A contract manufacturer moves machined parts from deep bins to trays, with people at the same bench. It needs a seven-axis, force-controlled collaborative robot arm with a two-finger gripper and a 3D camera. The elbow must be able to swing clear of bins and people while the hand stays put, and the arm should fold further forward than back. Joint wiring mustn't catch on the bins.

The buyer's camera weighs 0.52 kg, has two M4 threads 24 mm apart, and brings two 4.5 mm cables that may run outside. An existing cabinet gives 48 V and a CAN FD bus.

The maker is a small robot builder with a machine shop. Two fitters build every arm.

| Need | Target or limit |
|---|---|
| Payload at the tool flange | 6 kg |
| Reach, shoulder axis to flange | at least 850 mm |
| Speed | shoulder 120°/s, elbow 150°/s, wrist 180°/s |
| Parts to grip | up to 35 mm wide and 4 kg |
| Reach of the fingers between parts | at least 90 mm |
| Contact to be felt at the flange | 15 N |
| Repeatability | ±0.2 mm |
| If power fails | arm stays up, part stays gripped |
| Mass with hand, camera and bench mount | at most 34 kg |
| Supply | 48 V, 960 W at peak |
| Surroundings | indoors, 10 to 35 °C, metal dust |
| Bench | level, eight M6 threads on a 200 mm circle |
| Tool flange | ISO 9409-1-50-4-M6 |
| Volume | 60 a year |
| Works cost | €20,000, camera included |
| Tooling | €40,000 in all |

## Design

## What each axis has to hold

1. **Load cases.** The worst case for J2 is the arm stretched level. The payload gives 6 × 9.81 × 0.96 = 57 N m, and the arm's own weight about 87 N m more. J3 is worst with the upper arm level and the elbow bent sideways. I count the 6 kg on top of hand and camera, or 4 kg in the fingers where that is worse. Own weights are estimates, to be checked on the first arm.

| Axis | Holds, N m | Rated | Brake × ratio |
|---|---|---|---|
| J1 base roll | only acceleration | 178 | 360 |
| J2 shoulder | 144 | 178 | 360 |
| J3 upper-arm roll | 70 | 75 | 130 |
| J4 elbow | 64 | 75 | 130 |
| J5 forearm roll | 17 | 75 | 130 |
| J6 wrist | 17 | 28 | 50 |
| J7 flange roll | 4 | 28 | 50 |

## An arm that folds over bins

2. **Link lengths.** Links of 345 mm would just reach 850. But the upper arm houses J3's whole drive, 111 mm from output ring to circuit board. At 400 mm that board clears the joint at the tube's root by 21 mm; at 345 the drive's rear would lie inside that joint. In a forearm of 345 mm, the cover over J5's drive, which ends 291 mm from J4, would meet the wrist's drum, 56 mm in radius. Both links are therefore 400, and reach is 400 + 400 + 160 = 960 mm.
3. **Pitch joints.** A fork would hold each joint on both sides, but needs a second bearing and blocks the fold. I put two drums face to face, on one crossed roller bearing. J2 and J4 sit 35 mm ahead of the roll axes, which favours forward folding.

## One drive in three sizes

4. **Gear.** A planetary gear with 3 arc minutes of play moves the flange 0.8 mm at 960 mm, twice the width of the ±0.2 mm band. Strain wave gears win. Complete bought actuators would save labour but cost more, so I buy gears, motors, brakes and encoders and turn the housings.
5. **Ratios and sizes.** At 120:1, 120°/s needs 2,400 rpm; at 100:1, 180°/s needs 3,000 rpm. Ratings are the lesser of the gear's figure and motor × ratio × 0.7, rounded down: the large drive has 178 against 2.4 × 120 × 0.7 = 202 N m. The medium size would fail at J2, the small one at J4. By torque J5 could take the small size; it shares the medium one to save part kinds, and pays in mass.
6. **Feeling contact.** 15 N at the flange is 14 N m at J2. Friction in such a gear can reach a tenth of its rating, 18 N m, so motor current can't show it. Each joint gets a four-spoked 7075 torque sensor behind the gear.
7. **Output bearing.** It carries all tilting, so the spokes feel torque only. At J1, under J2's peak torque, 2 × 330 / 0.098 = 6.7 kN, with 0.1 kN more from the arm's weight, stands against 12.4 kN static. A chosen shim gives 0.03 mm of nip.
8. **Power loss.** Spring-applied brakes on the motor shafts hold every load in the table.

## Shells without dies

9. **Curved links.** Dies for seven housings would exceed the tooling money, and the hollow necks can't be milled from solid. Base, shoulder, elbow, two roots, forearm and wrist are A356 sand castings, with walls of about 4.5 mm and 1.2° of draft on the shoulder and elbow drums.
10. **Upper arm.** It is straight and round, so it is turned from 6061 tube and needs no pattern. Four fitted screws join it to its root.
11. **Covers.** Eight PA12 covers are printed from powder: no tools, and domed shapes cost nothing extra. The drums' egg shape hides the wiring's way into the neck.

## A grip that survives a power cut

12. **Gripper.** A rack would run back when power fails. A right- and left-hand Tr 8 × 2 spindle, at 36% efficiency, locks itself. The motor's 0.11 N m through 16 and 30 teeth gives 0.2 N m, or 112 N at each nut; guide friction leaves an estimated 60 N at each pad. At a friction of 0.7 they hold 2 × 60 × 0.7 / 9.81 = 8.6 kg. That is at rest and with clean pads; dust or a hard stop could shake a part loose, so the controller slows the arm while it holds a part, to a limit that slip tests with both must set before release. Each jaw has a sleeve 50 mm long, so that the finger's lever doesn't jam it. An open belt would catch dust and fingers, so a printed cover closes it. The spindle stays open, and a felt wiper at each end of both nuts keeps dust out of their threads.

## Wires and heat inside

13. **Wiring.** One harness runs from board to board through hollow drives with bores of 18, 14 and 11 mm. The cores have slack in each tube, so they twist there and not at their plugs. The camera's cables are strapped outside, with loops for joint travel.
14. **Heat.** The larger drive board loses 6.6 W. An aluminium cup leads it past the brake to the motor housing: at an estimated 2 K/W, 13 K over that housing.

## Making

- Sand-cast, then milled: the seven A356 links. Each needs a pattern and a core.
- Turned: upper arm tube, drive housings, sensors, hubs, shafts, rings, tool flange and mounting plate. Motor housings and heat cups are 6061; bearing housings, sensors and hubs are 7075; rotor shafts are 42CrMo4.
- Milled: gripper plates, bars, jaws and fingers, tool mount, camera bracket.
- Powder-printed: covers. Laser-cut: foam, film and thermal pads. Etched and placed: circuit boards.
- Bought: gears, motors, bearings, brakes, encoders, seals, felt wipers, gripper motor, spindle, belt, camera, connectors and screws.

## Building and service

1. Build sensor, bearing, gear cup and cable tube as one group, and the motor as another.
2. Mesh the circular spline with the still round cup. Turn the wave generator in from behind, then add the brake.
3. Slide the large and medium drives into their links, screw them down, and add encoder and board. The wrist drives are finished on the bench.
4. Join the links from base to wrist, threading the harness at mid-travel.
5. Plug the wrist's looms before its cover and the forearm dome go on.
6. Fit flange, tool mount, gripper, fingers and camera; strap the camera's cables last.

Covers open the boards of J2 and J4 to J7. For J1 the arm must come off the bench, and for J3 the tube off its root.

## Check against the brief

| Target | Verdict |
|---|---|
| Payload 6 kg | Not shown: on estimated weights, with the load's centre at the flange face, J3 is at 93% of its rating, and passes it if the centre lies more than about 80 mm out. The links must be weighed before release; if J3 then falls short, it needs a stronger motor |
| Reach | Met, 960 mm against 850 |
| Elbow swing, forward fold | Not met until J2 and J4 have their stops. J3 turns ±178°; J2 is set for 140° forward and 90° back, J4 for 145° and 60°, and the stops will take some of that; ends of travel to be tested |
| Joint wiring | Met: it runs inside the arm |
| Speeds | Drives set for 120, 150 and 180°/s, but a gripped part may need less; to be tested under load |
| Parts | Width met, 40 mm opening for 35. Weight not shown: 4 kg needs a friction of 4 × 9.81 / 120 = 0.33, which oily parts may not give; to be tested, with grooved pads if they slip |
| Finger reach | Met, 109 mm beyond the jaws against 90 |
| 15 N contact | To be tested |
| People at the bench | Not shown: at 120°/s the stretched arm's flange does 2 m/s; safe speeds have to be worked out by ISO/TS 15066 before release |
| ±0.2 mm | To be tested |
| Power failure | Met at rest, for the arm by the table and for the grip by the thread; stopping from full speed to be tested |
| Mass | Met on estimated weights, 30.2 kg of 34 |
| Supply | Met by sum: 48 V, and the controller holds the power line to 17 A, 816 W, at some cost in acceleration; at 20 A that line alone would take all 960 W. The boards need 31 W and the release of all brakes 63 W, so the peak is 816 + 31 + 63 = 910 W; to be tested with several axes, boards and brakes at once |
| CAN FD, cabinet | All seven boards are on the bus. The buyer must be asked whether the cabinet has the four fused lines, stop relay and braking resistor that the arm needs |
| Surroundings | Shaft and output seals fitted; the gripper's belt has a cover, and the nuts on its open spindle have wipers; dust and heat to be tested |
| Bench, flange, camera | Met: eight 6.6 mm holes on 200; ISO pattern; two M4 |
| 60 a year | Processes suit it; fitting hours to be tested |
| Cost, tooling | Not costed, which must be done against €20,000 and €40,000 before release; sand patterns, printed covers, shared drives and bought component sets serve them |

Weak spots, all still open:

- J1's bearing has a static factor of only 1.8; the base's neck has no room for a larger one. J2's brake holds 360 N m, more than the 330 counted: a stop from full speed has to be worked out, and the neck widened if the bearing falls short.
- There are no hard stops. Leaning back, J2 is limited by software at 90°, and the tube meets the neck at about 94°; at full forward fold, J2 and J4 each leave only about 20 mm between the necks of their links. A hand in any of these gaps would be crushed: before release both joints need fixed, buffered stops that leave room for it, at angles still to be worked out, and lose some of their fold. The other joints need stops too, to save their looms.
- The camera's cable loops stand out more than 200 mm from the arm's axis and can snag. So can the gripper's short lead, which loops outside beside the flange. The loops need a retractor, and the lead a clip.
- The torque sensors have no overload stop. The gear's maker must confirm that its teeth slip before the spokes yield, at four times peak torque.

The model still lacks the joints' stops, the loops' retractor and the lead's clip. For J2 and J4 the stops' angles, seats and buffers have to be worked out before release.

design.py (build123d, millimetres) builds the pieces and their assembly, and ends with product, the parts list, where each made piece names the folder of its shop programs. Its other words: bodies: what moves as one, the first standing still; joins: how the copies of a body hold; joints: a tree, each at 0 in the pose drawn; couples: gears, screws, belts and cables; cables: drawn only; order: each copy with the way it comes from, and how far; show: about six seconds of the product at work; stands: false if it is held, hung or bolted down; mounted: what a wall, door or bench holds; yearly: how many are made in a year; spec: the ratings, loads, sizes and flows of such a product; drives: what moves each axis; tools: tool points with their payload; tolerances: datums, sizes and fits that matter, by piece. Part 1 of 4:

FILE: design.py
"""Seven-axis force-controlled collaborative arm, with its gripper and 3D camera."""
import math
from bisect import bisect
from collections import defaultdict
from dataclasses import dataclass
from functools import cache
from itertools import accumulate, chain, repeat

from build123d import *


# ---------------------------------------------------------------- axes and pose
PLATE_D, PLATE_T, PLATE_BORE, PLATE_CIRCLE, PLATE_HOLES, PLATE_START = 216, 12, 120, 200, 8, 22.5
SHOULDER_Z, UPPER_ARM, FOREARM = 277, 400, 400  # foot to J2, J2 to J4, J4 to J6
OFFSET = 35  # J2 and J4 lie so far ahead of the roll axes
J1_RING, J3_RING, J5_RING = 157, 273, 123  # the blue rings' output edges, from the foot, J2 and J4
LEAN, BEND, TILT = 24, 51.5, 111

# ---------------------------------------------------------------- screws
PITCH = {2: 0.4, 3: 0.5, 4: 0.7, 5: 0.8, 6: 1, 8: 1.25}
TAP_DRILL = {2: 1.6, 3: 2.5, 4: 3.3, 5: 4.2, 6: 5, 8: 6.8}
CLEAR = {2: 2.2, 3: 3.4, 4: 4.5, 5: 5.5, 6: 6.6, 8: 9}
SINK = {3: 6, 4: 7.5, 5: 9, 6: 11, 8: 15}  # counterbores for ISO 4762 heads
HEAD = {2: (3.8, 1.5), 3: (5.5, 2.5), 4: (7, 3), 5: (8.5, 4), 6: (10, 5), 8: (13, 6)}  # ISO 4762: head and key
EDGE, LEAD, GROOVE_EDGE = 0.3, 0.5, 0.2  # broken edges, lead-in chamfers, the edges of seam grooves
SLIP, EASE, BOND = 0.04, 0.06, 0.06  # on the diameter: play of pilots, what the links' wide spigots have more, play of bonded seats

# ---------------------------------------------------------------- the drives
SPLINE_BOLTS, CUP_BOLTS, OUTPUT_BOLTS, SPOKES = 12, 8, 8, 4
OUTPUT_START, OUTPUT_DOWEL, DOWEL_PROUD = 22.5, 180, 4  # first screw of cup and rim, and the rim's dowel, from the first spoke
SHIM, TUBE_FLANGE, SHIELD, SHIELD_RIM, SEAL_W, SPLINE_LIP = 0.2, 3, 4, 2.5, 4, 2.5
NIP, HUB_PRESS, SETTING = 0.03, 0.03, 0.5  # on the output bearing's width; under the wave generator; room to set the encoders' rings
BRAKE_FLAT, BRAKE_PLAY = 0.7, 0.06  # depth of the shaft's two flats, and the brake disc's play on them
TAIL_SLOT, TAIL_KEY = (3, 3), 2  # the slot in the cable tube's end: width and depth; length of the output encoder's key in it
V_RING_STRETCH, V_RING_PRESS = 0.7, 0.8
BARRIER_T, HOLDER_L, HOLDER_DEEP = 2, 8, 5  # the foam washer, free; the harness holder, and how deep it sits in the cable tube
ROLLER_W, ROLLER_RINGS, LOCK_W, LOCK_PITCH, RELIEF, SPANNER_PIN = 8, 16, 4.5, 1, 1.6, 2
SENSOR_PROUD, SENSOR_POCKET = 3.5, 2.5  # the sensor with its shim stands out of the bearing ring, and so deep in the next link
BALL_SHIM, BRAKE_GRIP, ENCODER_H, ENCODER_POST, READER_D = 0.8, 7, 5, 12.5, 40.5
TAIL_BEARING, POST_THREAD = (24.5, 28, 6.2, 10.2), 7  # in the encoder: its hub and track across, from and to behind the brake
LEAD_NOTCH = 10  # the motor's leads leave its housing here
SPREADER_LAP, SPREADER_FLOOR, SPREADER_BORE, SPREADER_SLOT, SPREADER_SCREWS = 6, 4, 42, 7, (120, 240)  # the cup that cools the drive board's bridge
LAND_D, LAND_X, LAND_GAP = 65.5, 16, 3.8  # its land: across, its straight edge, and how far it lies under the board
PASTE = 0.15  # play between its skirt and the motor housing, on the diameter
THERMAL_PAD, PAD_NOTCH = (40, 4), (24.5, 11)  # width and free thickness; end and width of its notch round the motor socket's pins
GROMMET, GROMMET_LIP, GROMMET_PRESS, LEAD_GRIP = (-1.8, 2.1), 0.5, 0.6, 0.3  # from and to; on the diameter: oversize in the board, undersize of its holes
BOARD_HOLE, BOARD_T, BOARD_CIRCLE, BOARD_START = 20, 1.6, 48, 60
GAUGE_BOARD_D, GAUGE_BOARD_HOLE, GAUGE_BOARD_T, GAUGE_BOARD_CIRCLE, GAUGE_BOARD_START = 38, 19, 1, 32, 45
INSULATOR_D, INSULATOR_T, GAUGE_LUG = 29.5, 0.5, 4.4  # under the gauge board; the lugs round its two screws
GAUGE_SOCKET, BRIDGE_PADS = (135, 11.5, 1.5), (6.5, 16.6)
GAUGE = (2.6, 0.1, 3.5)
# The leads in a cable tube: socket, place beside its middle, angle round the axis, diameter.
# Plus and minus are fine-stranded FEP cores of 2 mm2, to J6 two of 0.5 mm2 each, and on to J7 one; bus and gauge lead are six loose cores in a braid.
LEADS = {"plus": ("bore power", -2.5, 202, 2.4), "minus": ("bore power", 2.5, 274, 2.4), "bus": ("bore bus", 0, 345, 2.6), "gauge": ("gauge", 0, 95, 1.8)}
TOOL_LEADS = {"tool": ("tool", 0, *LEADS["plus"][2:]), "gauge": LEADS["gauge"]}  # in J7's tube
IN_TUBE_R, SLACK_TURN = 2.9, 60
BEND_R = 3.2  # of every cable, in its diameters
BRAKE_START = 90
BLUE_W, SEAM_GAP = 8.5, 0.5


@dataclass(frozen=True, eq=False)
class ServoBoard:
    """The round board behind a drive. Sockets: angle, radius of the mouth, height of the lead, how far the plug stands out. Those at the bore face inward."""
    name: str
    d: float
    phase_d: float  # the motor's three cores, and their pitch in the plug
    phase_pitch: float
    sockets: dict


DRIVE_BOARD = ServoBoard("Drive board", 74, 2.1, 3.5, {  # cores of 1.5 mm2
    "motor": (0, 36, 2.6, 7), "brake": (48, 35.5, 1.3, 1), "thermistor": (-28, 36, 2, 1), "encoder": (205, 35.5, 2, 1), "rim power": (145, 36, 2.6, 7), "rim bus": (114, 35, 1.4, 1),
    "bore power": (238, 17, 2.6, 7), "bore bus": (294, 12.5, 1.4, 1), "gauge": (95, 13, 2, 1)})
WRIST_BOARD = ServoBoard("Wrist board", 66, 1.2, 4, {  # cores of 0.5 mm2; plugged up, it passes the pilot in the wrist housing
    "motor": (0, 31, 1.3, 1), "brake": (34, 31.5, 1.3, 1), "thermistor": (-31, 31.5, 2, 1), "encoder": (208, 31.5, 2, 1), "rim power": (146, 31, 1.4, 1), "rim bus": (111, 31, 1.4, 1),
    "bore power": (238, 12.5, 1.4, 1), "bore bus": (312, 12.5, 1.4, 1), "gauge": (95, 13, 2, 1), "tool": (166, 12.5, 1.4, 1)})


@dataclass(frozen=True)
class Drive:
    """One size of joint drive. Its z runs toward the output, from the circular spline's seat."""
    name: str
    gear: int  # strain wave set: size, ratio, circular spline, its screws, pitch circle, cup and boss
    ratio: int
    spline_d: float
    spline_w: float
    circle: float
    bolt: int
    teeth_d: float
    cup_l: float
    boss_d: float
    boss_bore: float
    boss_circle: float
    boss_t: float
    stator_d: float  # frameless motor
    stack: float
    winding: float
    gap_d: float
    rotor_bore: float
    tube_d: float  # cable tube
    tube_bore: float
    shaft_d: float  # rotor bearings and shaft seal
    ball_d: float
    ball_w: float
    seal_d: float
    roller_d: float  # crossed roller bearing's bore
    plate: float  # torque sensor
    hub_d: float
    hub_t: float
    rim_d: float
    skirt_bore: float
    out_circle: float
    spoke: float  # at peak torque 120 MPa at most in the fillets; the spokes yield at four times that torque, long after the gear's teeth slip
    spoke_fillet: float
    body_d: float  # housings
    neck_d: float
    floor: float
    can_d: float
    flange_d: float
    flange_t: float
    flange_sink: float
    ring_d: float  # bearing ring
    ring_t: float
    ring_circle: float
    ring_screws: int
    brake_d: float
    brake_l: float
    brake_circle: float
    bulkhead: float  # the link's walls that the screws pass
    out_grip: float
    lengths: tuple  # screws: spline, mount, cup, output, bearing ring; the output's dowel
    flanged: bool = False  # mounted by a flange at the output, not by the spline's screws

    hub_z = property(lambda s: s.cup_l + SHIM)
    top = property(lambda s: s.hub_z + s.plate)
    face = property(lambda s: s.top - SHIM)
    ring_top = property(lambda s: s.top - SENSOR_PROUD)
    roller_top = property(lambda s: s.ring_top - s.ring_t)
    roller_z = property(lambda s: s.roller_top - ROLLER_W)
    ring_seat = property(lambda s: s.roller_top - RING_PILOT)
    roller_od = property(lambda s: s.roller_d + ROLLER_RINGS)
    sensor_d = property(lambda s: s.roller_d + 5)
    lock_d = property(lambda s: s.roller_d - 2)
    spanner_circle = property(lambda s: s.roller_d + 2.4)
    collar_z = property(lambda s: s.roller_z - (2 if s.flanged else 4))
    tube_z = property(lambda s: s.cup_l - s.boss_t - TUBE_FLANGE)
    seat = property(lambda s: -s.spline_w - s.flange_t)
    shield_d = property(lambda s: math.ceil(max(s.stator_d, s.teeth_d) + 4))
    shield_seat = property(lambda s: -s.spline_w - SHIELD_RIM)
    shield_z = property(lambda s: -s.spline_w - SHIELD)
    front_ball = property(lambda s: s.shield_z - 1 - s.ball_w)
    stack_z = property(lambda s: s.front_ball - 2 - s.stack)
    wall_z = property(lambda s: s.stack_z - s.winding - 1.5)
    rear_ball = property(lambda s: s.wall_z - s.ball_w)
    back = property(lambda s: s.rear_ball - 2)
    brake_z = property(lambda s: s.back - s.brake_l)
    tail = property(lambda s: s.brake_z - ENCODER_H)
    tube_end = property(lambda s: s.brake_z - TAIL_BEARING[3])
    board_z = property(lambda s: s.brake_z - ENCODER_POST)
    board = property(lambda s: WRIST_BOARD if s.flanged else DRIVE_BOARD)
    gauge_board_z = property(lambda s: s.hub_z + s.hub_t + INSULATOR_T)
    wave_bore = property(lambda s: s.shaft_d - 2)
    brake_bore = property(lambda s: s.shaft_d - 1)
    magnet_bore = property(lambda s: s.shaft_d - 2.5)
    tail_d = property(lambda s: s.tube_d - 0.5)
    roller_floor = property(lambda s: s.roller_z + NIP - SHIM)
    spreader_seat = property(lambda s: s.brake_d + 1)
    rear_d = property(lambda s: s.brake_d + (0 if s.flanged else 5.5))  # over the brake, or over the heat spreader round it


LARGE = Drive("Large", gear=32, ratio=120, spline_d=110, spline_w=14, circle=100, bolt=5, teeth_d=81.3, cup_l=23.8, boss_d=52, boss_bore=26, boss_circle=40, boss_t=8.2,
              stator_d=85, stack=23, winding=5.5, gap_d=63, rotor_bore=51, tube_d=22, tube_bore=18, shaft_d=30, ball_d=42, ball_w=7, seal_d=40,
              roller_d=90, plate=11, hub_d=50, hub_t=9, rim_d=66, skirt_bore=83, out_circle=76, spoke=14, spoke_fillet=1.7,
              body_d=117, neck_d=115, floor=12, can_d=90, flange_d=117, flange_t=10, flange_sink=6, ring_d=117, ring_t=6, ring_circle=111, ring_screws=20,
              brake_d=78, brake_l=16, brake_circle=68, bulkhead=9, out_grip=7, lengths=(25, 40, 20, 16, 12, 10))
MEDIUM = Drive("Medium", gear=25, ratio=100, spline_d=85, spline_w=10, circle=75, bolt=4, teeth_d=63.5, cup_l=21.8, boss_d=40, boss_bore=20, boss_circle=30, boss_t=6.2,
               stator_d=60, stack=25, winding=4.5, gap_d=43, rotor_bore=33, tube_d=17, tube_bore=14, shaft_d=25, ball_d=32, ball_w=4, seal_d=32,
               roller_d=80, plate=9, hub_d=39, hub_t=7, rim_d=58, skirt_bore=72, out_circle=66, spoke=12, spoke_fillet=1.7,
               body_d=107, neck_d=95, floor=8, can_d=66, flange_d=107, flange_t=8, flange_sink=4.5, ring_d=107, ring_t=6, ring_circle=101, ring_screws=12,
               brake_d=60, brake_l=13, brake_circle=50, bulkhead=6, out_grip=5, lengths=(20, 30, 16, 12, 10, 10))
SMALL = Drive("Small", gear=20, ratio=100, spline_d=70, spline_w=7.5, circle=62, bolt=3, teeth_d=50.8, cup_l=21.3, boss_d=32, boss_bore=16, boss_circle=24, boss_t=4,
              stator_d=50, stack=14, winding=4, gap_d=35, rotor_bore=26, tube_d=14, tube_bore=11, shaft_d=20, ball_d=27, ball_w=4, seal_d=26,
              roller_d=60, plate=8.5, hub_d=30, hub_t=6, rim_d=43, skirt_bore=53, out_circle=49, spoke=8, spoke_fillet=1.3,
              body_d=91, neck_d=76, floor=5, can_d=55, flange_d=75, flange_t=7, flange_sink=3.5, ring_d=91, ring_t=8, ring_circle=83, ring_screws=12,
              brake_d=54, brake_l=11, brake_circle=41, bulkhead=0, out_grip=5, lengths=(16, 20, 12, 12, 12, 8), flanged=True)
DRIVES = (LARGE, MEDIUM, SMALL)
SHORT_ANGLES = [k * 360 / SPLINE_BOLTS for k in range(SPLINE_BOLTS) if k % 3 == 0]  # these screws hold a drive together
LONG_ANGLES = [k * 360 / SPLINE_BOLTS for k in range(SPLINE_BOLTS) if k % 3]  # and these hold it in its link
RING_GRIP, RING_SINK, RING_PILOT = 3, 3.5, 1.5  # the bearing ring: over the bearing, its counterbores, and how far it reaches down round the bearing

# ---------------------------------------------------------------- shoulder and elbow links
WALL = 4.5  # of the castings
FACE = (BLUE_W + SEAM_GAP) / 2  # the drums' faces, each side of the arm's middle plane
DRAFT = 1.2
TIP, EGG_NOSE, EGG_FLANK = 30, 1.4, 2.25  # the egg of drum and cap points so far behind the neck; centres of nose and flanks, in tip heights
CAP_SCREWS, CAP_WALL, CAP_GRIP, LUG_D, LUG_W, LUG_L = 130, 2.5, 4, 9, 7.5, 10.5
PANEL_GROOVE = 1.2
DRUM_CLOCK = -15  # of the drive in its drum, so that the cap's lugs leave the screws free
CABLE_WINDOW, WINDOW_BUSH, CENTRE_HOLE = 14, (11, 6), 40  # the window's bush: bore and length
SKIRT_GAP, SHELF_T, SHELF_ROUND, SHELF_SINK = 0.7, 7, 12, 4
RADIAL_ANGLES, SHELF_ANGLES, DOWEL = (45, 135, 225, 315), (112.5, 247.5), 6


@dataclass(frozen=True)
class Pitch:
    """The two drums of a pitch joint, their caps, and the roll joint's hub under them."""
    drive: Drive
    blue_d: float
    drum_r: float
    egg: float  # the tip's height over the round
    seam: float
    cap: tuple  # rows: from the middle plane, inset of the round, share of the egg
    panel_d: float
    screw_r: float
    tip_screw_r: float
    window_r: float
    hub_d: float
    hub_h: float
    radial: tuple  # screw, length, height over the blue ring, counterbore's depth


SHOULDER = Pitch(LARGE, 130, 65.8, 23, 64, ((64, 0, 1), (70, 0.3, 0.86), (77, 2, 0.58), (83, 5.5, 0.33), (88, 11, 0.15), (91.5, 18, 0.05), (93, 27, 0)),
                 68, 52, 74, 69, 110, 16, (6, 16, 8.5, 6))
ELBOW = Pitch(MEDIUM, 119, 61.6, 23, 60, ((60, 0, 1), (66, 0.3, 0.86), (72.5, 2, 0.58), (78.5, 5.5, 0.33), (83.5, 10.5, 0.15), (87, 17, 0.05), (88.5, 25, 0)),
              64, 48.5, 70, 64, 100, 14, (5, 12, 8, 5))

# Necks, from the roll joint to the drum: below the pitch axis, front, back, height toward the cap, fullness.
SHOULDER_NECK = ((119.3, -64.5, 64.5, 64.5, 2), (100, -64.5, 64.3, 64.2, 2), (84, -64, 62, 63, 2.1), (66, -68, 57, 61.5, 2.3), (48, -79, 50.5, 59.5, 2.6), (24, -91, 41.5, 57, 3), (-14, -94, 27.5, 54, 3.4))
ELBOW_NECK = ((126.3, -59, 59, 59, 2), (108, -58.5, 58.5, 58.6, 2), (92, -58, 56.5, 58, 2.05), (76, -59.5, 53.5, 57.2, 2.2), (60, -65.5, 49.5, 56.3, 2.4), (44, -76.5, 44.5, 55.2, 2.7), (22, -87, 37, 53.5, 3), (-14, -90, 23.3, 51, 3.4))
UPPER_ROOT_NECK = ((107, -61.5, 61.5, 61.5, 2), (96, -61.5, 59.5, 61.3, 2), (82, -62.5, 55.5, 61, 2.1), (66, -67.5, 51, 60.3, 2.3), (48, -79, 46, 59, 2.6), (24, -91, 39, 57, 3), (-14, -94, 27.5, 54, 3.4))
FORE_ROOT_NECK = ((122.3, -59, 59, 59, 2), (104, -58.8, 58, 58.7, 2), (89, -59, 54.5, 58, 2.05), (74, -60.5, 50.5, 57.2, 2.2), (59, -66.5, 46, 56.3, 2.4), (44, -76.5, 41.5, 55.2, 2.7), (22, -87, 35, 53.5, 3), (-14, -90, 23.3, 51, 3.4))
TUBE_START, TUBE_DS, TUBE_BORE, TUBE_RAMP = UPPER_ROOT_NECK[0][0], (123, 118), 110, 7  # upper-arm tube; behind the spigot its bore widens over the ramp's length
TUBE_SCREW, TUBE_SINK, TUBE_BAND, ROOT_SHELF, ROOT_ROUND = 11, (10.5, 4), 20, 6, 5
TUBE_LINE, TUBE_GROOVE = 8, (0.8, 0.4)  # the seam line that runs from screw to screw
SPIGOT_D, SPIGOT_L, SPIGOT_BORE, SPIGOT_BOSS = 102, 32, 90, (12, 36)  # its bosses: across, and the radius that they reach in to
FITTED, FITTED_HEAD, FITTED_THREAD = (6, 12), (10, 4.5, 3, 2.4), (5, 9.5)  # ISO 7379: shoulder; head and its socket; thread
FITTED_NECK, FITTED_RELIEF = (3.86, 2.4), 2
FITTED_DEEP = FITTED[1] - (TUBE_DS[0] - SPIGOT_D) / 2 + TUBE_SINK[1] + 0.3  # reamed so deep into the spigot

# ---------------------------------------------------------------- base
BASE_ROWS = ((0, 92), (14, 89.7), (36, 84), (54, 78.5), (74, 72.6), (95, 68), (114, 65.7), (131, 64.95), (J1_RING - BLUE_W, 64.5))  # height, radius
FOOT_CIRCLE, FOOT_T, FOOT_BORE, FOOT_SEAT, FOOT_DOWELS = 160, 9, 132, 18.5, 76
SCALLOP_R, SCALLOP_OPEN, FOOT_SPOT = 8.5, 38, 15
BOX_W, BOX_H, BOX_END, BOX_ROUND = 59, 79, 102, 5  # the heads of the rear bench screws pass beside it
INLET_Z, INLET_HOLE, INLET_SCREWS = 46, 30, (32, 32)
RIB_W, RIB_T, RIB_ROOM, RIB_ANGLES = 16, 16, 111, (12, 168, 270)  # inside the flare, the wall included; the room that they leave for the drive's screws

# ---------------------------------------------------------------- forearm and wrist
FORE_START, FORE_END, FORE_RS = J5_RING + BLUE_W, 243, (59, 57)
DOME_END, DOME_ROUND, DOME_FLAT, DOME_SCREW_R, DOME_ANGLES = 291, 38, 40, 47.5, (145, 215)
# Side arm: from the elbow, half width, inner side, outer side, widest line, fullness outside and inside.
ARM_ROWS = ((178, 55.5, -30, 55.5, 0, 2, 2), (200, 55.8, -22, 60, 6, 2.05, 2), (222, 53.5, -5, 66, 20, 2.2, 2.2), (245, 49, 18, 72.5, 37, 2.35, 2.6), (277, 42, 38, 82, 53, 2.6, 3.4),
            (318, 38.5, 50, 90.5, 63, 2.9, 4), (350, 44, 53.6, 93.5, 66, 3.1, 4.5), (378, 51.3, 54, 94.3, 67, 3.2, 5), (400, 54.5, 54, 94.3, 67, 3.2, 5))
WRIST_R, WRIST_SEAM, ARM_FACE, ARM_ROUND, ARM_WALL = 56, 52, 95, 20, 4
PANEL_D, PANEL_FACE, PANEL_T, PANEL_BARB, PANEL_BARB_ARC, PANEL_SLIT = 60, 53, 2.4, 0.5, 14, (34, 0.6)
PANEL_BARBS, PANEL_SKIRT, PANEL_RAMP, PANEL_NOTCH = 3, 1.2, 35, (5, 1.8)
PANEL_WALL, PANEL_RELIEF = 3.2, (66, 3)  # the wall round the panel is cut to size from behind
WRIST_BACK, WRIST_ROUND, WRIST_CAP, WRIST_CAP_R = -48, 26, -18, 70
WRIST_SCREW_R, WRIST_SCREWS = 49, (62, 138, 222, 298)
J6_SEAT, J7_TOP = 46, 139  # the small drives: J6's flange from the middle plane, J7's sensor from J6
SENSOR_ROOM = SMALL.ring_d + 10  # in the side arm
J6_CLOCK = -120  # turns its board's sockets away from J7's board
J6_Z, J7_Z = J6_SEAT - SMALL.collar_z, J7_TOP - SMALL.top
WRIST_END = J7_Z + SMALL.collar_z
# Wrist neck: from J6, half width, far side, near side, fullness far and near.
WRIST_ROWS = ((0, 54.5, -45, 49, 2.8, 3.4), (22, 54, -46.5, 50.5, 2.7, 3.2), (44, 51.5, -47, 50.5, 2.4, 2.7), (70, 47.5, -46.5, 48, 2.1, 2.15), (95, 46, -46, 46, 2, 2), (WRIST_END, 45.5, -45.5, 45.5, 2, 2))

# ---------------------------------------------------------------- tool flange (ISO 9409-1-50-4-M6), hand and camera, from J6 along the tool
FLANGE_FACE, FLANGE_STEP, FLANGE_ROOF = 160, 154, 151
FLANGE_LINE, FLANGE_GROOVE = 150, (0.8, 0.5)  # the seam line in the blue band
ISO_PILOT, ISO_CIRCLE, ISO_RECESS, ISO_RECESS_H, ISO_THREAD = 63, 50, 31.5, 6.5, 10
SOCKET_Z, SOCKET_SEAT, SOCKET_SPOT = 144.5, 44.5, 14.5
SOCKET_COLLAR = (14, 13, 4)  # across, over the flats, height
SOCKET_THREAD = (10, 1, 8)  # in the flange: size, pitch, length
PLUG_THREAD, PLUG_L = (8, 1, 5), 16  # M8 to IEC 61076-2-104
HATCH_D, HATCH_HEAD, COUPLER = 24, (28, 0.5), (11, 8, 4.5)  # the opening in the flange, its stopper's head, and the tool lead's coupler under it
MOUNT_D, MOUNT_END, MOUNT_POCKET, MOUNT_FLOOR, MOUNT_BEVEL = 84, 190, 70, 6, 3.5
FLUTE, FLUTE_ANGLES = (16, 2, 24), (0, -40, 180, 220)  # in the mount's side: diameter, depth, length
MOUNT_ARM_W, MOUNT_ARM_END, MOUNT_ARM_Z, LEAD_Z, LEAD_HOLE, TOOL_LEAD_D = 56, 56, 168, 178, 12, 4  # the lead's M8 plug passes the hole
MOUNT_TOP = FLANGE_STEP + SEAM_GAP
LEAD_SLOT, MOUNT_SLOT_Y, MOUNT_SLOT_DEEP, FOOT_SLOT_Y = 7, 48, 6.5, 49.5  # the lead turns up through slots in the mount's arm and the gripper's foot: width, centres of their round ends
HAND_W, HAND_PLATE, HAND_Y, HAND_SCREWS, HAND_SCREW_Y, HAND_GRIP = 82, 4, 69, 36, 50, 12
HAND_SPAN = HAND_W / 2 - HAND_PLATE  # from the middle to each plate
HAND_OUTLINE, HAND_ROUNDS = ((49, 108), (75, 108), (82, 144), (83, 160), (91, 160), (91, 176), (58, 176), (46, 164)), (11.5, 6)  # of the plates; round the motor, and under the camera bar
HAND_MOTOR, HAND_SPINDLE, HAND_TIE = (62, 121.5, 20), (HAND_Y, 144, 8), (75, 131, 4)  # across, along, diameter
ROD_D, ROD_PLAY, ROD_SIDE, ROD_Z = 6, 0.03, 6, 170  # a guide rod for each jaw, so far beside the spindle
MOTOR_L, MOTOR_FLANGE, MOTOR_PILOT, MOTOR_SHAFT, MOTOR_CIRCLE, MOTOR_THREAD = 73, (24, 6), (10, 1), 4, 19, 5
TAKE_UP, SMALL_SINK = 0.6, (4.5, 2.1)  # the motor's play in its holes, which tightens the belt; counterbores for M2
SPINDLE_BEARING, SPINDLE_FLOAT, SPINDLE_HOLE, SPINDLE_NUT, HAND_LEAD = (5, 9, 3), 0.15, 7.5, (11, 12), 2  # MR95; room behind each; Tr 8 x 2
PULLEY_TEETH, PULLEY_FLANGES, PULLEY_W, PULLEY_RIM, PULLEY_X, SHAFT_FLAT = (16, 30), (13, 21), 8, 0.7, 45.5, 0.5
WIPER_T = 2  # the felt ring at each end of a spindle nut
COVER_ROOM, COVER_WALL, COVER_DEEP, COVER_LUG = 2.3, 1.5, 10, (6, 2.5)  # the belt's cover: room outside the pitch line, wall, depth inside; its lugs' width and thickness
COVER_LUGS = ((1, 7.8), (1, 11.8)), ((34.5, -6), (38.5, -6))  # each lug's middle and its screw, from the motor's axis toward the spindle
BELT_PITCH, BELT_TEETH, BELT_W, BELT_BACK, BELT_LAND, BELT_TOOTH = 2, 47, 6, 0.38, 0.25, (0.55, 0.45)  # GT2: back and land from the pitch line; a tooth's radius, and its centre's depth
FOOT_Y, FOOT_Z, FOOT_ENDS = (46, MOUNT_ARM_END), (150, MOUNT_ARM_Z), (153, 158.5, 164)  # in each end a screw, the dowel and a screw
HAND_DOWEL, END_DOWEL, END_THREAD, TIE_THREAD = 3, 4.5, 7.5, 5.5  # the plates' dowels; depths in the ends of foot, camera bar and tie bar
JAW_X, JAW_W, JAW_WIDE, JAW_START, JAW_END, JAW_ROUND = 27.5, 8.5, 15, 137, 200, 6
SLEEVE, SLEEVE_L, SLEEVE_GAP, BUSH = 11, 50, 0.5, (8, 6, 0.6)  # each jaw's square sleeve, which passes through the other jaw; its two bushes: across, length and lead-in
FINGER_W, FINGER_T, FINGER_TIP, FINGER_START, FINGER_END, FINGER_SCREWS, FINGER_SINK = 13, 7, 3, 182, 308, (187, 195), 3.3
PAD = (3, 14, 22)
BAR_Y, BAR_Z, BAR_ENDS, BAR_THREAD = (81, 91), (160, 176), (171, 164), 9.5  # in each end a screw and the dowel; depth of the M4 threads in bar and foot
BRACKET_W, BRACKET_T, BRACKET_TOP, BRACKET_SCREWS, CAMERA_SCREW_Z = 40, 5, 132, 24, 142
CAMERA_BACK, CAMERA_RECESS, CAMERA_WINDOW = 107, 8, (92, 118, 185)  # the window in its back: width, from, to
CAMERA_ROWS = ((91, 49, 160), (96, 51.5, 162), (120, 52, 165), (150, 52, 173), (178, 52, 172), (187, 50, 168), (192, 46, 162))  # along, half width, front
CAMERA_PLUGS, CAMERA_PLUG = ((12, 153, 60), (-20, 151, 70)), (11, 9, 6.5)  # places; across nut, body and sleeve
STRAP_T, CAMERA_CABLE = 1.5, 4.5
ELBOW_LOOP, ARM_LOOP, LOOP_BEND = 140, 90, 21  # the camera's cables bow out so far on the arm's far side: their slack for the whole range of J4 and of J3
WRIST_LOOP, SHOULDER_LOOP = 180, 95  # and so far for J6 with J7, and for J1 with J2
STRAPS = {"Base strap": (114, 144, 65.8, 64.8), "Upper arm strap": (224, 256, 59.7, 59.2), "Forearm strap": (135, 164.8, 59, 58.4), "Tailed strap": (165.2, 195, 58.4, 58)}  # from, to, radii
STRAP_TAIL, TIE, TIE_HEAD, TIE_MOUNT = 26, (2.5, 1), (4.5, 4), (12.5, 2, 4.2)  # a cable tie's width and thickness; its mount's side, plate and height
TIE_MOUNTS = {"Upper arm tube": 165, "Forearm": 222}

# ---------------------------------------------------------------- frames
FOOT = Pos(0, 0, PLATE_T)
J2_AXIS = FOOT * Pos(0, -OFFSET, SHOULDER_Z)
UPPER = J2_AXIS * Rot(LEAN, 0, 0) * Pos(0, OFFSET, 0)
J4_AXIS = UPPER * Pos(0, -OFFSET, UPPER_ARM)
FORE = J4_AXIS * Rot(BEND, 0, 0) * Pos(0, OFFSET, 0)
WRIST = FORE * Pos(0, 0, FOREARM) * Rot(TILT, 0, 0)
ACROSS, OVER, FLIP = Rot(0, 90, 0), Rot(0, 180, 0), Rot(180, 0, 0)
UPPER_ROOT, FORE_ROOT = UPPER * Pos(0, -OFFSET, 0) * OVER, FORE * Pos(0, -OFFSET, 0) * OVER
DRUM = Plane(ACROSS)  # a drum's own plane: z toward its cap, x toward its neck
UP, DOWN = (Align.CENTER, Align.CENTER, Align.MIN), (Align.CENTER, Align.CENTER, Align.MAX)


# ================================================================ sketches and bodies that the pieces share
def polar(r, angle):
    return r * math.cos(math.radians(angle)), r * math.sin(math.radians(angle))


def beside(r, angle, side):
    return tuple(u + v for u, v in zip(polar(r, angle), polar(side, angle + 90)))


def spaced(count, start=0):
    return [start + k * 360 / count for k in range(count)]


def around(d, angles, z=0):
    """Places on a bolt circle."""
    return [Pos(*polar(d / 2, a), z) for a in angles]


def radial(r, z, angles=RADIAL_ANGLES):
    """Places on a round face, each with its z pointing outward."""
    return [Rot(0, 0, a) * Pos(r, 0, z) * ACROSS for a in angles]


def corners(rows):
    """A turned outline as (radius, z), from rows of (diameter, z) or (diameter, z, chamfer)."""
    plain, out = [(row[0] / 2, row[1]) for row in rows], []
    for k, row in enumerate(rows):
        here = plain[k]
        if len(row) == 2:
            out.append(here)
            continue
        for other in (plain[k - 1], plain[(k + 1) % len(rows)]):
            share = row[2] / math.dist(here, other)
            out.append((here[0] + (other[0] - here[0]) * share, here[1] + (other[1] - here[1]) * share))
    return out


def outline(rows):
    with BuildSketch(Plane.XZ) as half:
        with BuildLine():
            Polyline(*corners(rows), close=True)
        make_face()
    return half.sketch


def ring_rows(bore, d, z0, z1, edge=EDGE):
    return [(bore, z0, edge), (d, z0, edge), (d, z1, edge), (bore, z1, edge)] if edge else [(bore, z0), (d, z0), (d, z1), (bore, z1)]


def groove_rows(d, z, width, depth):
    """A seam groove from z upward, with broken edges."""
    return [(d, z, GROOVE_EDGE), (d - 2 * depth, z), (d - 2 * depth, z + width), (d, z + width, GROOVE_EDGE)]


def round_bar(d, z0, z1, at=Location()):
    return Solid.make_cylinder(d / 2, z1 - z0, Plane(at * Pos(0, 0, z0)))


def drill_depth(size, depth):
    return depth + 2 * PITCH[size]


def tapped(size, depth):
    """A blind tapped hole, down from z = 0: the thread at its major diameter and the drill's run-on."""
    return round_bar(size, -depth, 0).fuse(round_bar(TAP_DRILL[size], -drill_depth(size, depth), -depth))


def sunk(size, depth, length, d=None):
    """A counterbored clearance hole: the head's seat lies depth under z = 0."""
    return round_bar(d or SINK[size], -depth, 3).fuse(round_bar(CLEAR[size], -length, -depth))


def section(z, y0, y1, x0, x1, mid, n0, n1):
    """A link's outline across Z: y0 to y1 wide at x = mid, from x0 to x1. n: 2 is an ellipse, 5 nearly square."""
    y, half, edges = (y0 + y1) / 2, (y1 - y0) / 2, []
    for high, power in ((x1 - mid, n1), (x0 - mid, n0)):
        turns = [k * math.pi / 400 for k in range(401)]
        rise = [abs(math.sin(t)) ** (2 / power) if 0 < k < 400 else 0 for k, t in enumerate(turns)]
        fine = [Vector(mid + high * r, y + half * math.copysign(abs(math.cos(t)) ** (2 / power), math.cos(t)), z) for t, r in zip(turns, rise)]
        run = [0, *accumulate((b - a).length for a, b in zip(fine, fine[1:]))]
        spots = [(bisect(run, s := run[-1] * k / 12) - 1, s) for k in range(1, 12)]
        points = [fine[0], *(fine[i] + (fine[i + 1] - fine[i]) * ((s - run[i]) / (run[i + 1] - run[i])) for i, s in spots), fine[-1]]
        ways = [Vector(math.copysign(run[-1] / 12, way * high), 0, 0) for way in (1, -1)]
        edges.append(Edge.make_spline(points, ways, parameters=list(range(13)), scale=False))
    return Wire(edges)


def even(rows, count=14):
    """Rows at even steps of their first size, on curves that pass through the given ones and never overshoot."""
    steps = [b[0] - a[0] for a, b in zip(rows, rows[1:])]
    rates = [[(v - u) / h for u, v in zip(a, b)] for a, b, h in zip(rows, rows[1:], steps)]
    slopes = [rates[0], *([2 * p * q / (p + q) if p * q > 0 else 0 for p, q in zip(a, b)] for a, b in zip(rates, rates[1:])), rates[-1]]
    out = []
    for i in range(count):
        s, k = i * sum(steps) / (count - 1), 0
        while k < len(steps) - 1 and s > steps[k]:
            s, k = s - steps[k], k + 1
        t, h = s / steps[k], steps[k]
        out.append([(1 + 2 * t) * (1 - t) ** 2 * a + t * (1 - t) ** 2 * h * p + t * t * (3 - 2 * t) * b + t * t * (t - 1) * h * q
                    for a, b, p, q in zip(rows[k], rows[k + 1], slopes[k], slopes[k + 1])])
    return out


def flowing(rows):
    """A smooth solid along Z through rows as for section()."""
    return Solid.make_loft([section(*row) for row in even(rows)])


def egg(x, r, tip):
    """A drum's or cap's outline at x: half a round of radius r, two flanks, and a blunt tip toward the neck."""
    turn, flank = math.degrees(math.atan2(EGG_FLANK, EGG_NOSE)), EGG_FLANK * tip
    on_flank = lambda side, a: Vector(0, -side * flank) + Vector(*polar(r + flank, side * a))
    arcs = [[polar(r, a) for a in (90, 180, 270)], [on_flank(-1, a) for a in (90, 75, turn)],
            [on_flank(-1, turn), (r + tip, 0), on_flank(1, turn)], [on_flank(1, a) for a in (turn, 75, 90)]]
    return Wire([Edge.make_three_point_arc(*[Plane(ACROSS * Pos(0, 0, x) * Rot(0, 0, TIP)).from_local_coords(tuple(v)) for v in arc]) for arc in arcs])


def drum_radius(p, x):
    return p.drum_r - (x - FACE) * math.tan(math.radians(DRAFT))


def egg_drum(p, x0, x1, wall=0):
    return Solid.extrude_taper(Face(egg(x0, drum_radius(p, x0) - wall, p.egg)), (x1 - x0, 0, 0), DRAFT)


def barrel(r, x0, x1, edge, taper=0):
    """A drum about X from x0 to x1, its end at x1 rounded."""
    with BuildPart() as drum:
        with BuildSketch(Plane.XY) as half:
            with BuildLine():
                Polyline((x0, 0), (x0, r), (x1, r - taper), (x1, 0), close=True)
            make_face()
            fillet(half.vertices().sort_by_distance((x1, r, 0))[0], edge)
        revolve(axis=Axis.X)
    return drum.part.solid()


# ================================================================ the drives' made pieces, most in the drive's own frame
def bearing_housing_rows(s):
    cup, room = s.teeth_d + 2.5, s.roller_d + 9
    return [(cup, 0, EDGE), (s.spline_d + 0.02, 0), (s.spline_d + 0.02, -SPLINE_LIP, EDGE), (s.neck_d, -SPLINE_LIP, LEAD), (s.neck_d, s.collar_z), (s.body_d, s.collar_z, EDGE),
            (s.body_d, s.ring_seat, EDGE), (s.roller_od + 0.02, s.ring_seat, EDGE), (s.roller_od + 0.02, s.roller_floor), (room, s.roller_floor), (room, s.floor), (cup, s.floor, EDGE)]


def spline_holes_blind(s):
    return s.circle + s.bolt > s.roller_d + 9


def ring_holes(s, z=0):
    return around(s.ring_circle, spaced(s.ring_screws), z)


def ring_thread(s):
    return s.lengths[4] - RING_GRIP - RING_PILOT + 1


def make_bearing_housing(s):
    """The output bearing's pocket is deeper than the widest bearing; a shim on its floor sets the nip."""
    with BuildPart() as housing:
        revolve(outline(bearing_housing_rows(s)), Axis.Z)
        with Locations(*[at * FLIP for at in around(s.circle, spaced(SPLINE_BOLTS))]):
            add(tapped(s.bolt, 8.3) if spline_holes_blind(s) else round_bar(s.bolt, -s.floor - 1, 0), mode=Mode.SUBTRACT)
        if s.flanged:
            with Locations(*around(s.ring_circle, SHORT_ANGLES)):
                Hole(3 / 2)
            with Locations(*around(s.ring_circle, LONG_ANGLES)):
                Hole(CLEAR[3] / 2)
        else:
            with Locations(*ring_holes(s, s.ring_seat)):
                add(tapped(3, ring_thread(s)), mode=Mode.SUBTRACT)
    return housing.part


def bearing_ring_rows(s):
    lip, seal, z = s.roller_d + 9, s.sensor_d + 6, s.roller_top
    outside = [(s.ring_d, s.ring_top, LEAD)] if s.flanged else [(s.ring_d, z + RING_GRIP, EDGE), (seal + 3.6, z + RING_GRIP), (seal + 3.6, s.ring_top, EDGE)]
    return [(lip, z, EDGE), (s.roller_od + 0.02, z), (s.roller_od + 0.02, s.ring_seat, EDGE), (s.ring_d, s.ring_seat, EDGE), *outside,
            (seal, s.ring_top, EDGE), (seal, s.ring_top - SEAL_W), (lip, s.ring_top - SEAL_W)]


def make_bearing_ring(s):
    """Centres on the crossed roller bearing's outer ring, presses it shut, and holds the output seal."""
    with BuildPart() as ring:
        revolve(outline(bearing_ring_rows(s)), Axis.Z)
        if s.flanged:
            with Locations(*ring_holes(s, s.ring_top)):
                CounterBoreHole(CLEAR[3] / 2, SINK[3] / 2, RING_SINK)
        else:
            with Locations(*ring_holes(s)):
                Hole(CLEAR[3] / 2)
    return ring.part


def lock_end(s):
    return s.roller_z - LOCK_W


def sensor_rows(s):
    root, relief = s.lock_d - 1.4, s.roller_z + RELIEF
    return [(s.boss_bore + 0.02, s.hub_z, EDGE), (s.skirt_bore, s.hub_z), (s.skirt_bore, lock_end(s), EDGE), (s.lock_d, lock_end(s), 0.7), (s.lock_d, s.roller_z), (root, s.roller_z), (root, relief),
            (s.roller_d, relief, EDGE), (s.roller_d, s.roller_top), (s.sensor_d, s.roller_top), (s.sensor_d, s.face, LEAD), (s.rim_d, s.face, EDGE), (s.rim_d, s.hub_z + s.hub_t), (s.boss_bore + 0.02, s.hub_z + s.hub_t, EDGE)]


def gauge_screws(z=0):
    return around(GAUGE_BOARD_CIRCLE, spaced(2, GAUGE_BOARD_START), z)


def output_dowel(s, z=0):
    return Pos(*polar(s.out_circle / 2, OUTPUT_DOWEL), z)


def dowel_depth(s):
    return s.lengths[5] - DOWEL_PROUD + 0.3


@cache
def sensor_window(s):
    """The window between the spokes at +x and +y. A small hub has a lug there, for the gauge board's screw."""
    with BuildSketch() as window:
        Circle(s.rim_d / 2)
        with Locations((s.spoke / 2, s.spoke / 2)):
            Rectangle(s.rim_d, s.rim_d, align=(Align.MIN, Align.MIN), mode=Mode.INTERSECT)
        Circle(s.hub_d / 2, mode=Mode.SUBTRACT)
        if s.hub_d < GAUGE_BOARD_CIRCLE + GAUGE_LUG:
            SlotOverall(GAUGE_BOARD_CIRCLE + GAUGE_LUG, GAUGE_LUG, GAUGE_BOARD_START, mode=Mode.SUBTRACT)
        fillet([v for v in window.vertices() if min(abs(math.hypot(v.X, v.Y) - d / 2) for d in (s.hub_d, s.rim_d)) < 0.01], s.spoke_fillet)
    return window.sketch


def gauge_x(s):
    """Next to the fillet at the hub: a spoke bends in an S, and its middle has no strain."""
    return (math.sqrt(s.hub_d ** 2 - s.spoke ** 2) + GAUGE[0]) / 2 + s.spoke_fillet


def make_torque_sensor(s):
    """The cup drives the hub; the rim runs in the crossed roller bearing, and carries the next link on a dowel and a friction shim."""
    with BuildPart() as sensor:
        revolve(outline(sensor_rows(s)), Axis.Z)
        with BuildSketch(Plane.XY.offset(s.hub_z)):
            with PolarLocations(0, SPOKES):
                add(sensor_window(s))
        extrude(amount=s.plate, mode=Mode.SUBTRACT)
        for circle, count in ((s.boss_circle, CUP_BOLTS), (s.out_circle, OUTPUT_BOLTS)):
            with PolarLocations(circle / 2, count, OUTPUT_START):
                Hole(s.bolt / 2)
        with Locations(*gauge_screws()):
            Hole(2 / 2)
        with Locations(output_dowel(s, s.face)):
            Cylinder((s.bolt - 0.02) / 2, dowel_depth(s), align=DOWN, mode=Mode.SUBTRACT)
    return sensor.part


def lock_ring_rows(s):
    return [(s.lock_d, lock_end(s)), (s.roller_d + 6.6, lock_end(s), EDGE), (s.roller_d + 6.6, s.roller_z, EDGE), (s.lock_d, s.roller_z)]


def make_lock_ring(s):
    """Fine-threaded ring that clamps the inner ring on the sensor, set with thread lock; the holes take a pin spanner."""
    with BuildPart() as ring:
        revolve(outline(lock_ring_rows(s)), Axis.Z)
        with PolarLocations(s.spanner_circle / 2, 4):
            Hole(SPANNER_PIN / 2)
    return ring.part


def cable_tube_rows(s):
    end, flange = s.hub_z + s.hub_t - 0.5, s.tube_z + TUBE_FLANGE
    return [(s.tube_bore, s.tube_end, EDGE), (s.tail_d - SLIP, s.tube_end, EDGE), (s.tail_d - SLIP, s.tail + 2 + SETTING), (s.tube_d, s.tail + 2 + SETTING), (s.tube_d, s.tube_z), (s.boss_d, s.tube_z, EDGE), (s.boss_d, flange, EDGE),
            (s.boss_bore - 0.02, flange), (s.boss_bore - 0.02, end, LEAD), (s.tube_bore, end, 0.8)]


def make_cable_tube(s):
    """Its flange presses the cup on the sensor, its pilot centres both, and the slot in its tail turns the output encoder."""
    with BuildPart() as tube:
        revolve(outline(cable_tube_rows(s)), Axis.Z)
        with PolarLocations(s.boss_circle / 2, CUP_BOLTS, OUTPUT_START):
            Hole(CLEAR[s.bolt] / 2)
        with Locations((s.tail_d / 2, 0, s.tube_end)):
            Box(s.tail_d / 2, *TAIL_SLOT, align=UP, mode=Mode.SUBTRACT)
    return tube.part


def ball_shoulders(s):
    """What a rotor bearing's inner and outer ring may stand against."""
    return s.shaft_d + 0.3 * (s.ball_d - s.shaft_d), s.ball_d - 0.35 * (s.ball_d - s.shaft_d)


def motor_housing_rows(s):
    lip, room, shim = -s.spline_w + SPLINE_LIP, s.stator_d - 3.2, s.rear_ball - BALL_SHIM
    step = s.back + SPREADER_LAP
    rear = [(s.can_d, s.back, LEAD)] if s.flanged else [(s.can_d, step, LEAD), (s.spreader_seat - PASTE, step), (s.spreader_seat - PASTE, s.back, LEAD)]
    return [(s.spline_d + 0.02, lip, EDGE), (s.flange_d, lip, LEAD), (s.flange_d, s.seat, LEAD), (s.can_d, s.seat), *rear, (ball_shoulders(s)[1], s.back, EDGE), (ball_shoulders(s)[1], shim),
            (s.ball_d + 0.02, shim), (s.ball_d + 0.02, s.wall_z, EDGE), (room, s.wall_z), (room, s.stack_z), (s.stator_d + BOND, s.stack_z), (s.stator_d + BOND, s.shield_seat, EDGE),
            (s.shield_d + 0.02, s.shield_seat), (s.shield_d + 0.02, -s.spline_w, EDGE), (s.spline_d + 0.02, -s.spline_w)]


def sunk_angles(s):
    return spaced(SPLINE_BOLTS) if s.flanged else SHORT_ANGLES


def notch_floor(s):
    return s.wall_z + 4


@cache
def lead_notch(s):
    with BuildSketch() as notch:
        with Locations((s.can_d / 2 + 2, 0)):
            SlotOverall(s.can_d - s.stator_d + 18, LEAD_NOTCH)
    return notch.sketch


def make_motor_housing(s):
    with BuildPart() as housing:
        revolve(outline(motor_housing_rows(s)), Axis.Z)
        with Locations(*around(s.circle, spaced(SPLINE_BOLTS))):
            Hole(CLEAR[s.bolt] / 2)
        with Locations(*around(s.circle, sunk_angles(s), s.seat)):
            Cylinder(SINK[s.bolt] / 2, s.flange_sink, align=UP, mode=Mode.SUBTRACT)
        with Locations(*around(s.brake_circle, spaced(3, BRAKE_START), s.back)):
            Cylinder(3 / 2, s.wall_z - s.back, align=UP, mode=Mode.SUBTRACT)
        extrude(Pos(0, 0, s.back) * lead_notch(s), notch_floor(s) - s.back, mode=Mode.SUBTRACT)
    return housing.part


def front_shield_rows(s):
    face, boss, web = -s.spline_w, s.ball_d + 4.4, ball_shoulders(s)[1]
    return [(s.seal_d, face, EDGE), (s.shield_d, face, EDGE), (s.shield_d, s.shield_seat, EDGE), (boss, s.shield_seat), (boss, s.front_ball, EDGE), (s.ball_d - 0.01, s.front_ball, EDGE),
            (s.ball_d - 0.01, s.shield_z - 1), (web, s.shield_z - 1), (web, s.shield_z), (s.seal_d, s.shield_z)]


def make_front_shield(s):
    """Shut in by the circular spline, and bedded in flange sealant against the gear's grease."""
    with BuildPart() as shield:
        revolve(outline(front_shield_rows(s)), Axis.Z)
    return shield.part


def rotor_shaft_rows(s):
    bore_d, seat, shoulder, hub = s.tube_d + 1.5, s.shaft_d + 0.01, ball_shoulders(s)[0], s.rotor_bore - BOND
    collar, end, wave, magnet = s.stack_z + s.stack, s.tail + 2.5, s.wave_bore + HUB_PRESS, s.magnet_bore - SLIP
    return [(bore_d, 0, EDGE), (wave, 0, EDGE), (wave, -s.spline_w + 0.5), (seat, -s.spline_w + 0.5, 0.2), (seat, s.front_ball), (shoulder, s.front_ball), (shoulder, collar + 1.3),
            (s.rotor_bore + 2, collar + 1.3), (s.rotor_bore + 2, collar), (hub, collar), (hub, s.stack_z, LEAD), (shoulder, s.stack_z), (shoulder, s.wall_z), (seat, s.wall_z), (seat, s.back - 0.5, 0.2),
            (s.brake_bore - BRAKE_PLAY, s.back - 0.5), (s.brake_bore - BRAKE_PLAY, magnet_shoulder(s), 0.2), (magnet, magnet_shoulder(s)), (magnet, end, EDGE), (bore_d, end, 0.2)]


def magnet_shoulder(s):
    return s.brake_z - 0.3 + SETTING


def flat_y(s):
    """From the axis to a flat of the brake's seat."""
    return (s.brake_bore - BRAKE_PLAY) / 2 - BRAKE_FLAT


def make_rotor_shaft(s):
    """Rotor and encoder ring are bonded, the ring to a gauge, and the brake disc floats on two flats. The wave generator is pressed on while the other end can be backed up."""
    with BuildPart() as shaft:
        revolve(outline(rotor_shaft_rows(s)), Axis.Z)
        with PolarLocations(flat_y(s), 2, 90):
            with Locations((0, 0, s.back - 0.5)):
                Box(5, s.shaft_d, s.brake_l, align=(Align.MIN, Align.CENTER, Align.MAX), mode=Mode.SUBTRACT)
    return shaft.part


def spreader_mouth(s):
    return -s.brake_l - SPREADER_LAP + SETTING


def spreader_rows(s):
    land, mouth = ENCODER_POST - LAND_GAP, spreader_mouth(s)
    shoulder = [(s.rear_d, SPREADER_FLOOR, LEAD), (LAND_D, SPREADER_FLOOR)] if s.rear_d > LAND_D else []
    return [(SPREADER_BORE, 0, EDGE), (s.spreader_seat, 0), (s.spreader_seat, mouth, LEAD), (s.rear_d, mouth, EDGE), *shoulder, (LAND_D, land, EDGE), (SPREADER_BORE, land, EDGE)]

@cache
def lead_channel(r, angle, width):
    """The leads of motor and brake lie in these while the drive passes its link's bulkhead."""
    with BuildSketch() as channel:
        with Locations(Rot(0, 0, angle) * Pos(r, 0)):
            RectangleRounded(2 * SPREADER_SLOT, width, 3, align=(Align.MIN, Align.CENTER))
    return channel.sketch


def lead_channels(s, skirt):
    """In the skirt they reach further in, so that they part it cleanly."""
    return [lead_channel(s.brake_d / 2 - 4 * skirt, *row) for row in ((0, LEAD_NOTCH + 2), (DRIVE_BOARD.sockets["brake"][0], SPREADER_SLOT))]


@cache
def post_slot():
    with BuildSketch() as slot:
        SlotCenterPoint((SPREADER_BORE / 2 - 1, 0), (BOARD_CIRCLE / 2, 0), SPREADER_SLOT)
    return slot.sketch


def make_heat_spreader(s):
    """Leads the bridge's heat past the brake into the motor housing, on which its skirt sits in thermal paste; z from the brake's back toward the board."""
    with BuildPart() as cup:
        revolve(outline(spreader_rows(s)), Axis.Z)
        with Locations((LAND_X, 0, SPREADER_FLOOR)):
            Box(LAND_D, LAND_D + 2, ENCODER_POST, align=(Align.MAX, Align.CENTER, Align.MIN), mode=Mode.SUBTRACT)
        with BuildSketch():
            with PolarLocations(0, 3, BOARD_START):
                add(post_slot())
        extrude(amount=SPREADER_FLOOR, mode=Mode.SUBTRACT)
        for skirt, reach in ((False, ENCODER_POST), (True, spreader_mouth(s))):
            for channel in lead_channels(s, skirt):
                extrude(channel, reach, mode=Mode.SUBTRACT)
        with Locations(*around(BOARD_CIRCLE, SPREADER_SCREWS)):
            Hole(CLEAR[3] / 2)
    return cup.part


@cache
def thermal_pad_plan():
    with BuildSketch() as plan:
        Circle(LAND_D / 2 - LEAD)
        Circle(SPREADER_BORE / 2 + LEAD, mode=Mode.SUBTRACT)
        with Locations((LAND_X, 0)):
            Rectangle(LAND_D, THERMAL_PAD[0], align=(Align.MIN, Align.CENTER), mode=Mode.INTERSECT)
        RectangleRounded(2 * PAD_NOTCH[0], PAD_NOTCH[1], 1, mode=Mode.SUBTRACT)
    return plan.sketch


def make_thermal_pad():
    """Soft, tacky and insulating gap filler of 6 W/m K, squeezed between the spreader's land and the bridge's six transistors and two shunts."""
    with BuildPart() as pad:
        extrude(thermal_pad_plan(), THERMAL_PAD[1])
    return pad.part


def hub_rows(p):
    s = p.drive
    under = SENSOR_PROUD - SENSOR_POCKET
    return [(s.rim_d - 4, SENSOR_PROUD, EDGE), (s.sensor_d + SLIP + EASE, SENSOR_PROUD), (s.sensor_d + SLIP + EASE, under, LEAD), (p.hub_d - EASE, under, EDGE), (p.hub_d - EASE, p.hub_h, LEAD), (s.rim_d - 4, p.hub_h, 1)]


def radial_depth(p):
    return p.radial[1] - (p.blue_d - 1 - p.hub_d) / 2 + p.radial[3] + 1.6


def make_roll_hub(p):
    """Between a roll drive's sensor and the next link's skirt; z from the blue ring's edge."""
    s, (size, _, height, _) = p.drive, p.radial
    with BuildPart() as hub:
        revolve(outline(hub_rows(p)), Axis.Z)
        with Locations(*around(s.out_circle, spaced(OUTPUT_BOLTS, OUTPUT_START), p.hub_h)):
            CounterBoreHole(CLEAR[s.bolt] / 2, SINK[s.bolt] / 2, p.hub_h - SENSOR_PROUD - s.out_grip)
        with Locations(output_dowel(s)):
            Hole((s.bolt + 0.02) / 2)
        with Locations(*radial(p.hub_d / 2, height)):
            add(tapped(size, radial_depth(p)), mode=Mode.SUBTRACT)
        with Locations(*around(shelf_screw_d(p), SHELF_ANGLES, p.hub_h)):
            add(tapped(4, 8.1), mode=Mode.SUBTRACT)
        with Locations((-shelf_screw_d(p) / 2, 0, p.hub_h)):
            Cylinder((DOWEL - 0.02) / 2, 8, align=DOWN, mode=Mode.SUBTRACT)
    return hub.part


def blue_ring_rows(p):
    return ring_rows(p.drive.body_d + BOND, p.blue_d, -BLUE_W, 0, LEAD)


def make_blue_ring(p):
    with BuildPart() as ring:
        revolve(outline(blue_ring_rows(p)), Axis.Z)
    return ring.part


def make_grease_barrier(s):
    """Self-adhesive foam over the sensor's windows; the cup's floor squeezes it by 30%."""
    with BuildPart() as barrier:
        revolve(outline(ring_rows(s.boss_d, s.skirt_bore - 0.4, 0, BARRIER_T, 0)), Axis.Z)
    return barrier.part


def make_servo_board(kind):
    """Parts on +z; the harness comes through the middle."""
    with BuildPart() as board:
        Cylinder(kind.d / 2, BOARD_T, align=UP)
        Hole(BOARD_HOLE / 2)
        with PolarLocations(BOARD_CIRCLE / 2, 3, -BOARD_START):
            Hole(3.2 / 2)
    return board.part


@cache
def insulator_plan():
    with BuildSketch() as plan:
        Circle(INSULATOR_D / 2)
        SlotOverall(GAUGE_BOARD_CIRCLE + GAUGE_LUG, GAUGE_LUG, GAUGE_BOARD_START)
    return plan.sketch


def make_gauge_board_insulator():
    """Self-adhesive film on the sensor's hub: it keeps the board's copper off the metal, and the board off the spokes."""
    with BuildPart() as film:
        extrude(insulator_plan(), INSULATOR_T)
        Hole(GAUGE_BOARD_HOLE / 2)
        with Locations(*gauge_screws()):
            Hole(CLEAR[2] / 2)
    return film.part


def make_gauge_board():
    with BuildPart() as board:
        Cylinder(GAUGE_BOARD_D / 2, GAUGE_BOARD_T, align=UP)
        Hole(GAUGE_BOARD_HOLE / 2)
        with PolarLocations(GAUGE_BOARD_CIRCLE / 2, 2, GAUGE_BOARD_START):
            Hole(2.2 / 2)
    return board.part


# ================================================================ the drives' bought parts
@cache
def make_ring(bore_d, d, z0, z1, edge=EDGE):
    """Bearing rings, seals, shims, washers and magnet rings."""
    with BuildPart() as ring:
        revolve(outline(ring_rows(bore_d, d, z0, z1, edge)), Axis.Z)
    return ring.part


def make_race(d, split_d, track_d, z0, z1, edge):
    """A bearing's ring, from its seat d."""
    middle, half, play = (z0 + z1) / 2, (z1 - z0) / 4, 0.1 * (d > split_d)
    with BuildPart() as ring:
        revolve(outline([(d, z0, edge), (split_d + 3 * play, z0), (split_d + 3 * play, middle - half - play / 2), (track_d + play, middle - half / 2 - play / 2), (track_d + play, middle + half / 2 + play / 2),
                         (split_d + 3 * play, middle + half + play / 2), (split_d + 3 * play, z1), (d, z1, edge)]), Axis.Z)
    return ring.part


def make_roller_ring(s, outer):
    return make_race(s.roller_od if outer else s.roller_d, s.roller_d + 7.8, s.roller_d + 11.5, s.roller_z, s.roller_top, LEAD)


def make_ball_ring(s, outer):
    across = lambda share: s.shaft_d + share * (s.ball_d - s.shaft_d)
    return make_race(s.ball_d if outer else s.shaft_d, across(0.4), across(0.7), 0, s.ball_w, EDGE)


def make_bearing_shim(s):
    """Solid, because the gear thrusts its wave generator both ways, with up to 330 N."""
    return make_ring(ball_shoulders(s)[1], s.ball_d - 0.5, s.rear_ball - BALL_SHIM, s.rear_ball, 0)


def make_roller_shim(s):
    """Chosen to the measured pocket and bearing, whose width scatters by 0.12, so that the bearing ring nips the split outer ring."""
    return make_ring(s.roller_d + 9, s.roller_od - 0.2, s.roller_floor, s.roller_floor + SHIM, 0)


def make_v_ring(s):
    """Stretched on the cable tube; its lip is drawn into the wave generator's face, which it presses on."""
    d, (high, body, fitted) = s.tube_d, (4, 3.7, 6) if s.tube_d > 19 else (3, 2.7, 4.5)
    bore_d, lip = d - V_RING_STRETCH, d + 2 * high + 1
    with BuildPart() as ring:
        revolve(outline([(bore_d, fitted), (d + high, fitted), (d + 2 * high, fitted - body + 0.6), (d + 2 * high, fitted - body), (d + 4, fitted - body),
                         (lip + 1, 0.6), (lip + 1, -V_RING_PRESS), (lip, -V_RING_PRESS), (bore_d, fitted - body - 0.8)]), Axis.Z)
    return ring.part


def make_harness_holder(s):
    """Slit, and closed round the finished loom. It grips the leads at the output end; z as on the drive board."""
    with BuildPart() as holder:
        revolve(outline([(0, 0), (s.tube_bore + 0.4, 0, LEAD), (s.tube_bore + 0.4, HOLDER_L, LEAD), (0, HOLDER_L)]), Axis.Z)
        for *_, angle, d in LEADS.values():
            with Locations(polar(IN_TUBE_R, angle)):
                Hole(d / 2)
    return holder.part


def over_board(kind, lead):
    """Where a lead leaves its socket at the board's bore, and the corner at which it turns into the cable tube."""
    socket, side, turn, _ = lead
    angle, r, height, _ = kind.sockets[socket]
    return Vector(*beside(r, angle, side), BOARD_T + height), Vector(*polar(IN_TUBE_R, turn), BOARD_T + height)


def make_board_grommet(kind, leads):
    """Slit likewise. The board's hole squeezes it shut on the leads, so that they twist along the tube and not at their plugs; its holes are drawn as the leads bend them."""
    (low, high), d = GROMMET, BOARD_HOLE + GROMMET_PRESS
    lip = d + 2 * GROMMET_LIP
    with BuildPart() as grommet:
        revolve(outline([(0, low), (BOARD_HOLE - 1, low), (lip, 0), (d, 0), (d, BOARD_T), (lip, BOARD_T), (lip, high), (0, high)]), Axis.Z)
        for lead in leads.values():
            (mouth, corner), bend = over_board(kind, lead), BEND_R * lead[3]
            outward = (mouth - corner).normalized()
            with BuildSketch(Plane(corner - Vector(0, 0, bend))):
                Circle((lead[3] - LEAD_GRIP) / 2)
            revolve(axis=Axis(corner + (outward - Vector(0, 0, 1)) * bend, (-outward.Y, outward.X, 0)), revolution_arc=105, mode=Mode.SUBTRACT)
    return grommet.part


def make_shaft_seal(s):
    return make_ring(s.shaft_d, s.seal_d, s.shield_z, s.shield_z + SEAL_W)


def make_output_seal(s):
    return make_ring(s.sensor_d, s.sensor_d + 6, s.ring_top - SEAL_W, s.ring_top)


def make_circular_spline(s):
    with BuildPart() as ring:
        revolve(outline(ring_rows(s.teeth_d + 0.2, s.spline_d, -s.spline_w, 0, LEAD)), Axis.Z)
        with PolarLocations(s.circle / 2, SPLINE_BOLTS):
            Hole(CLEAR[s.bolt] / 2)
    return ring.part
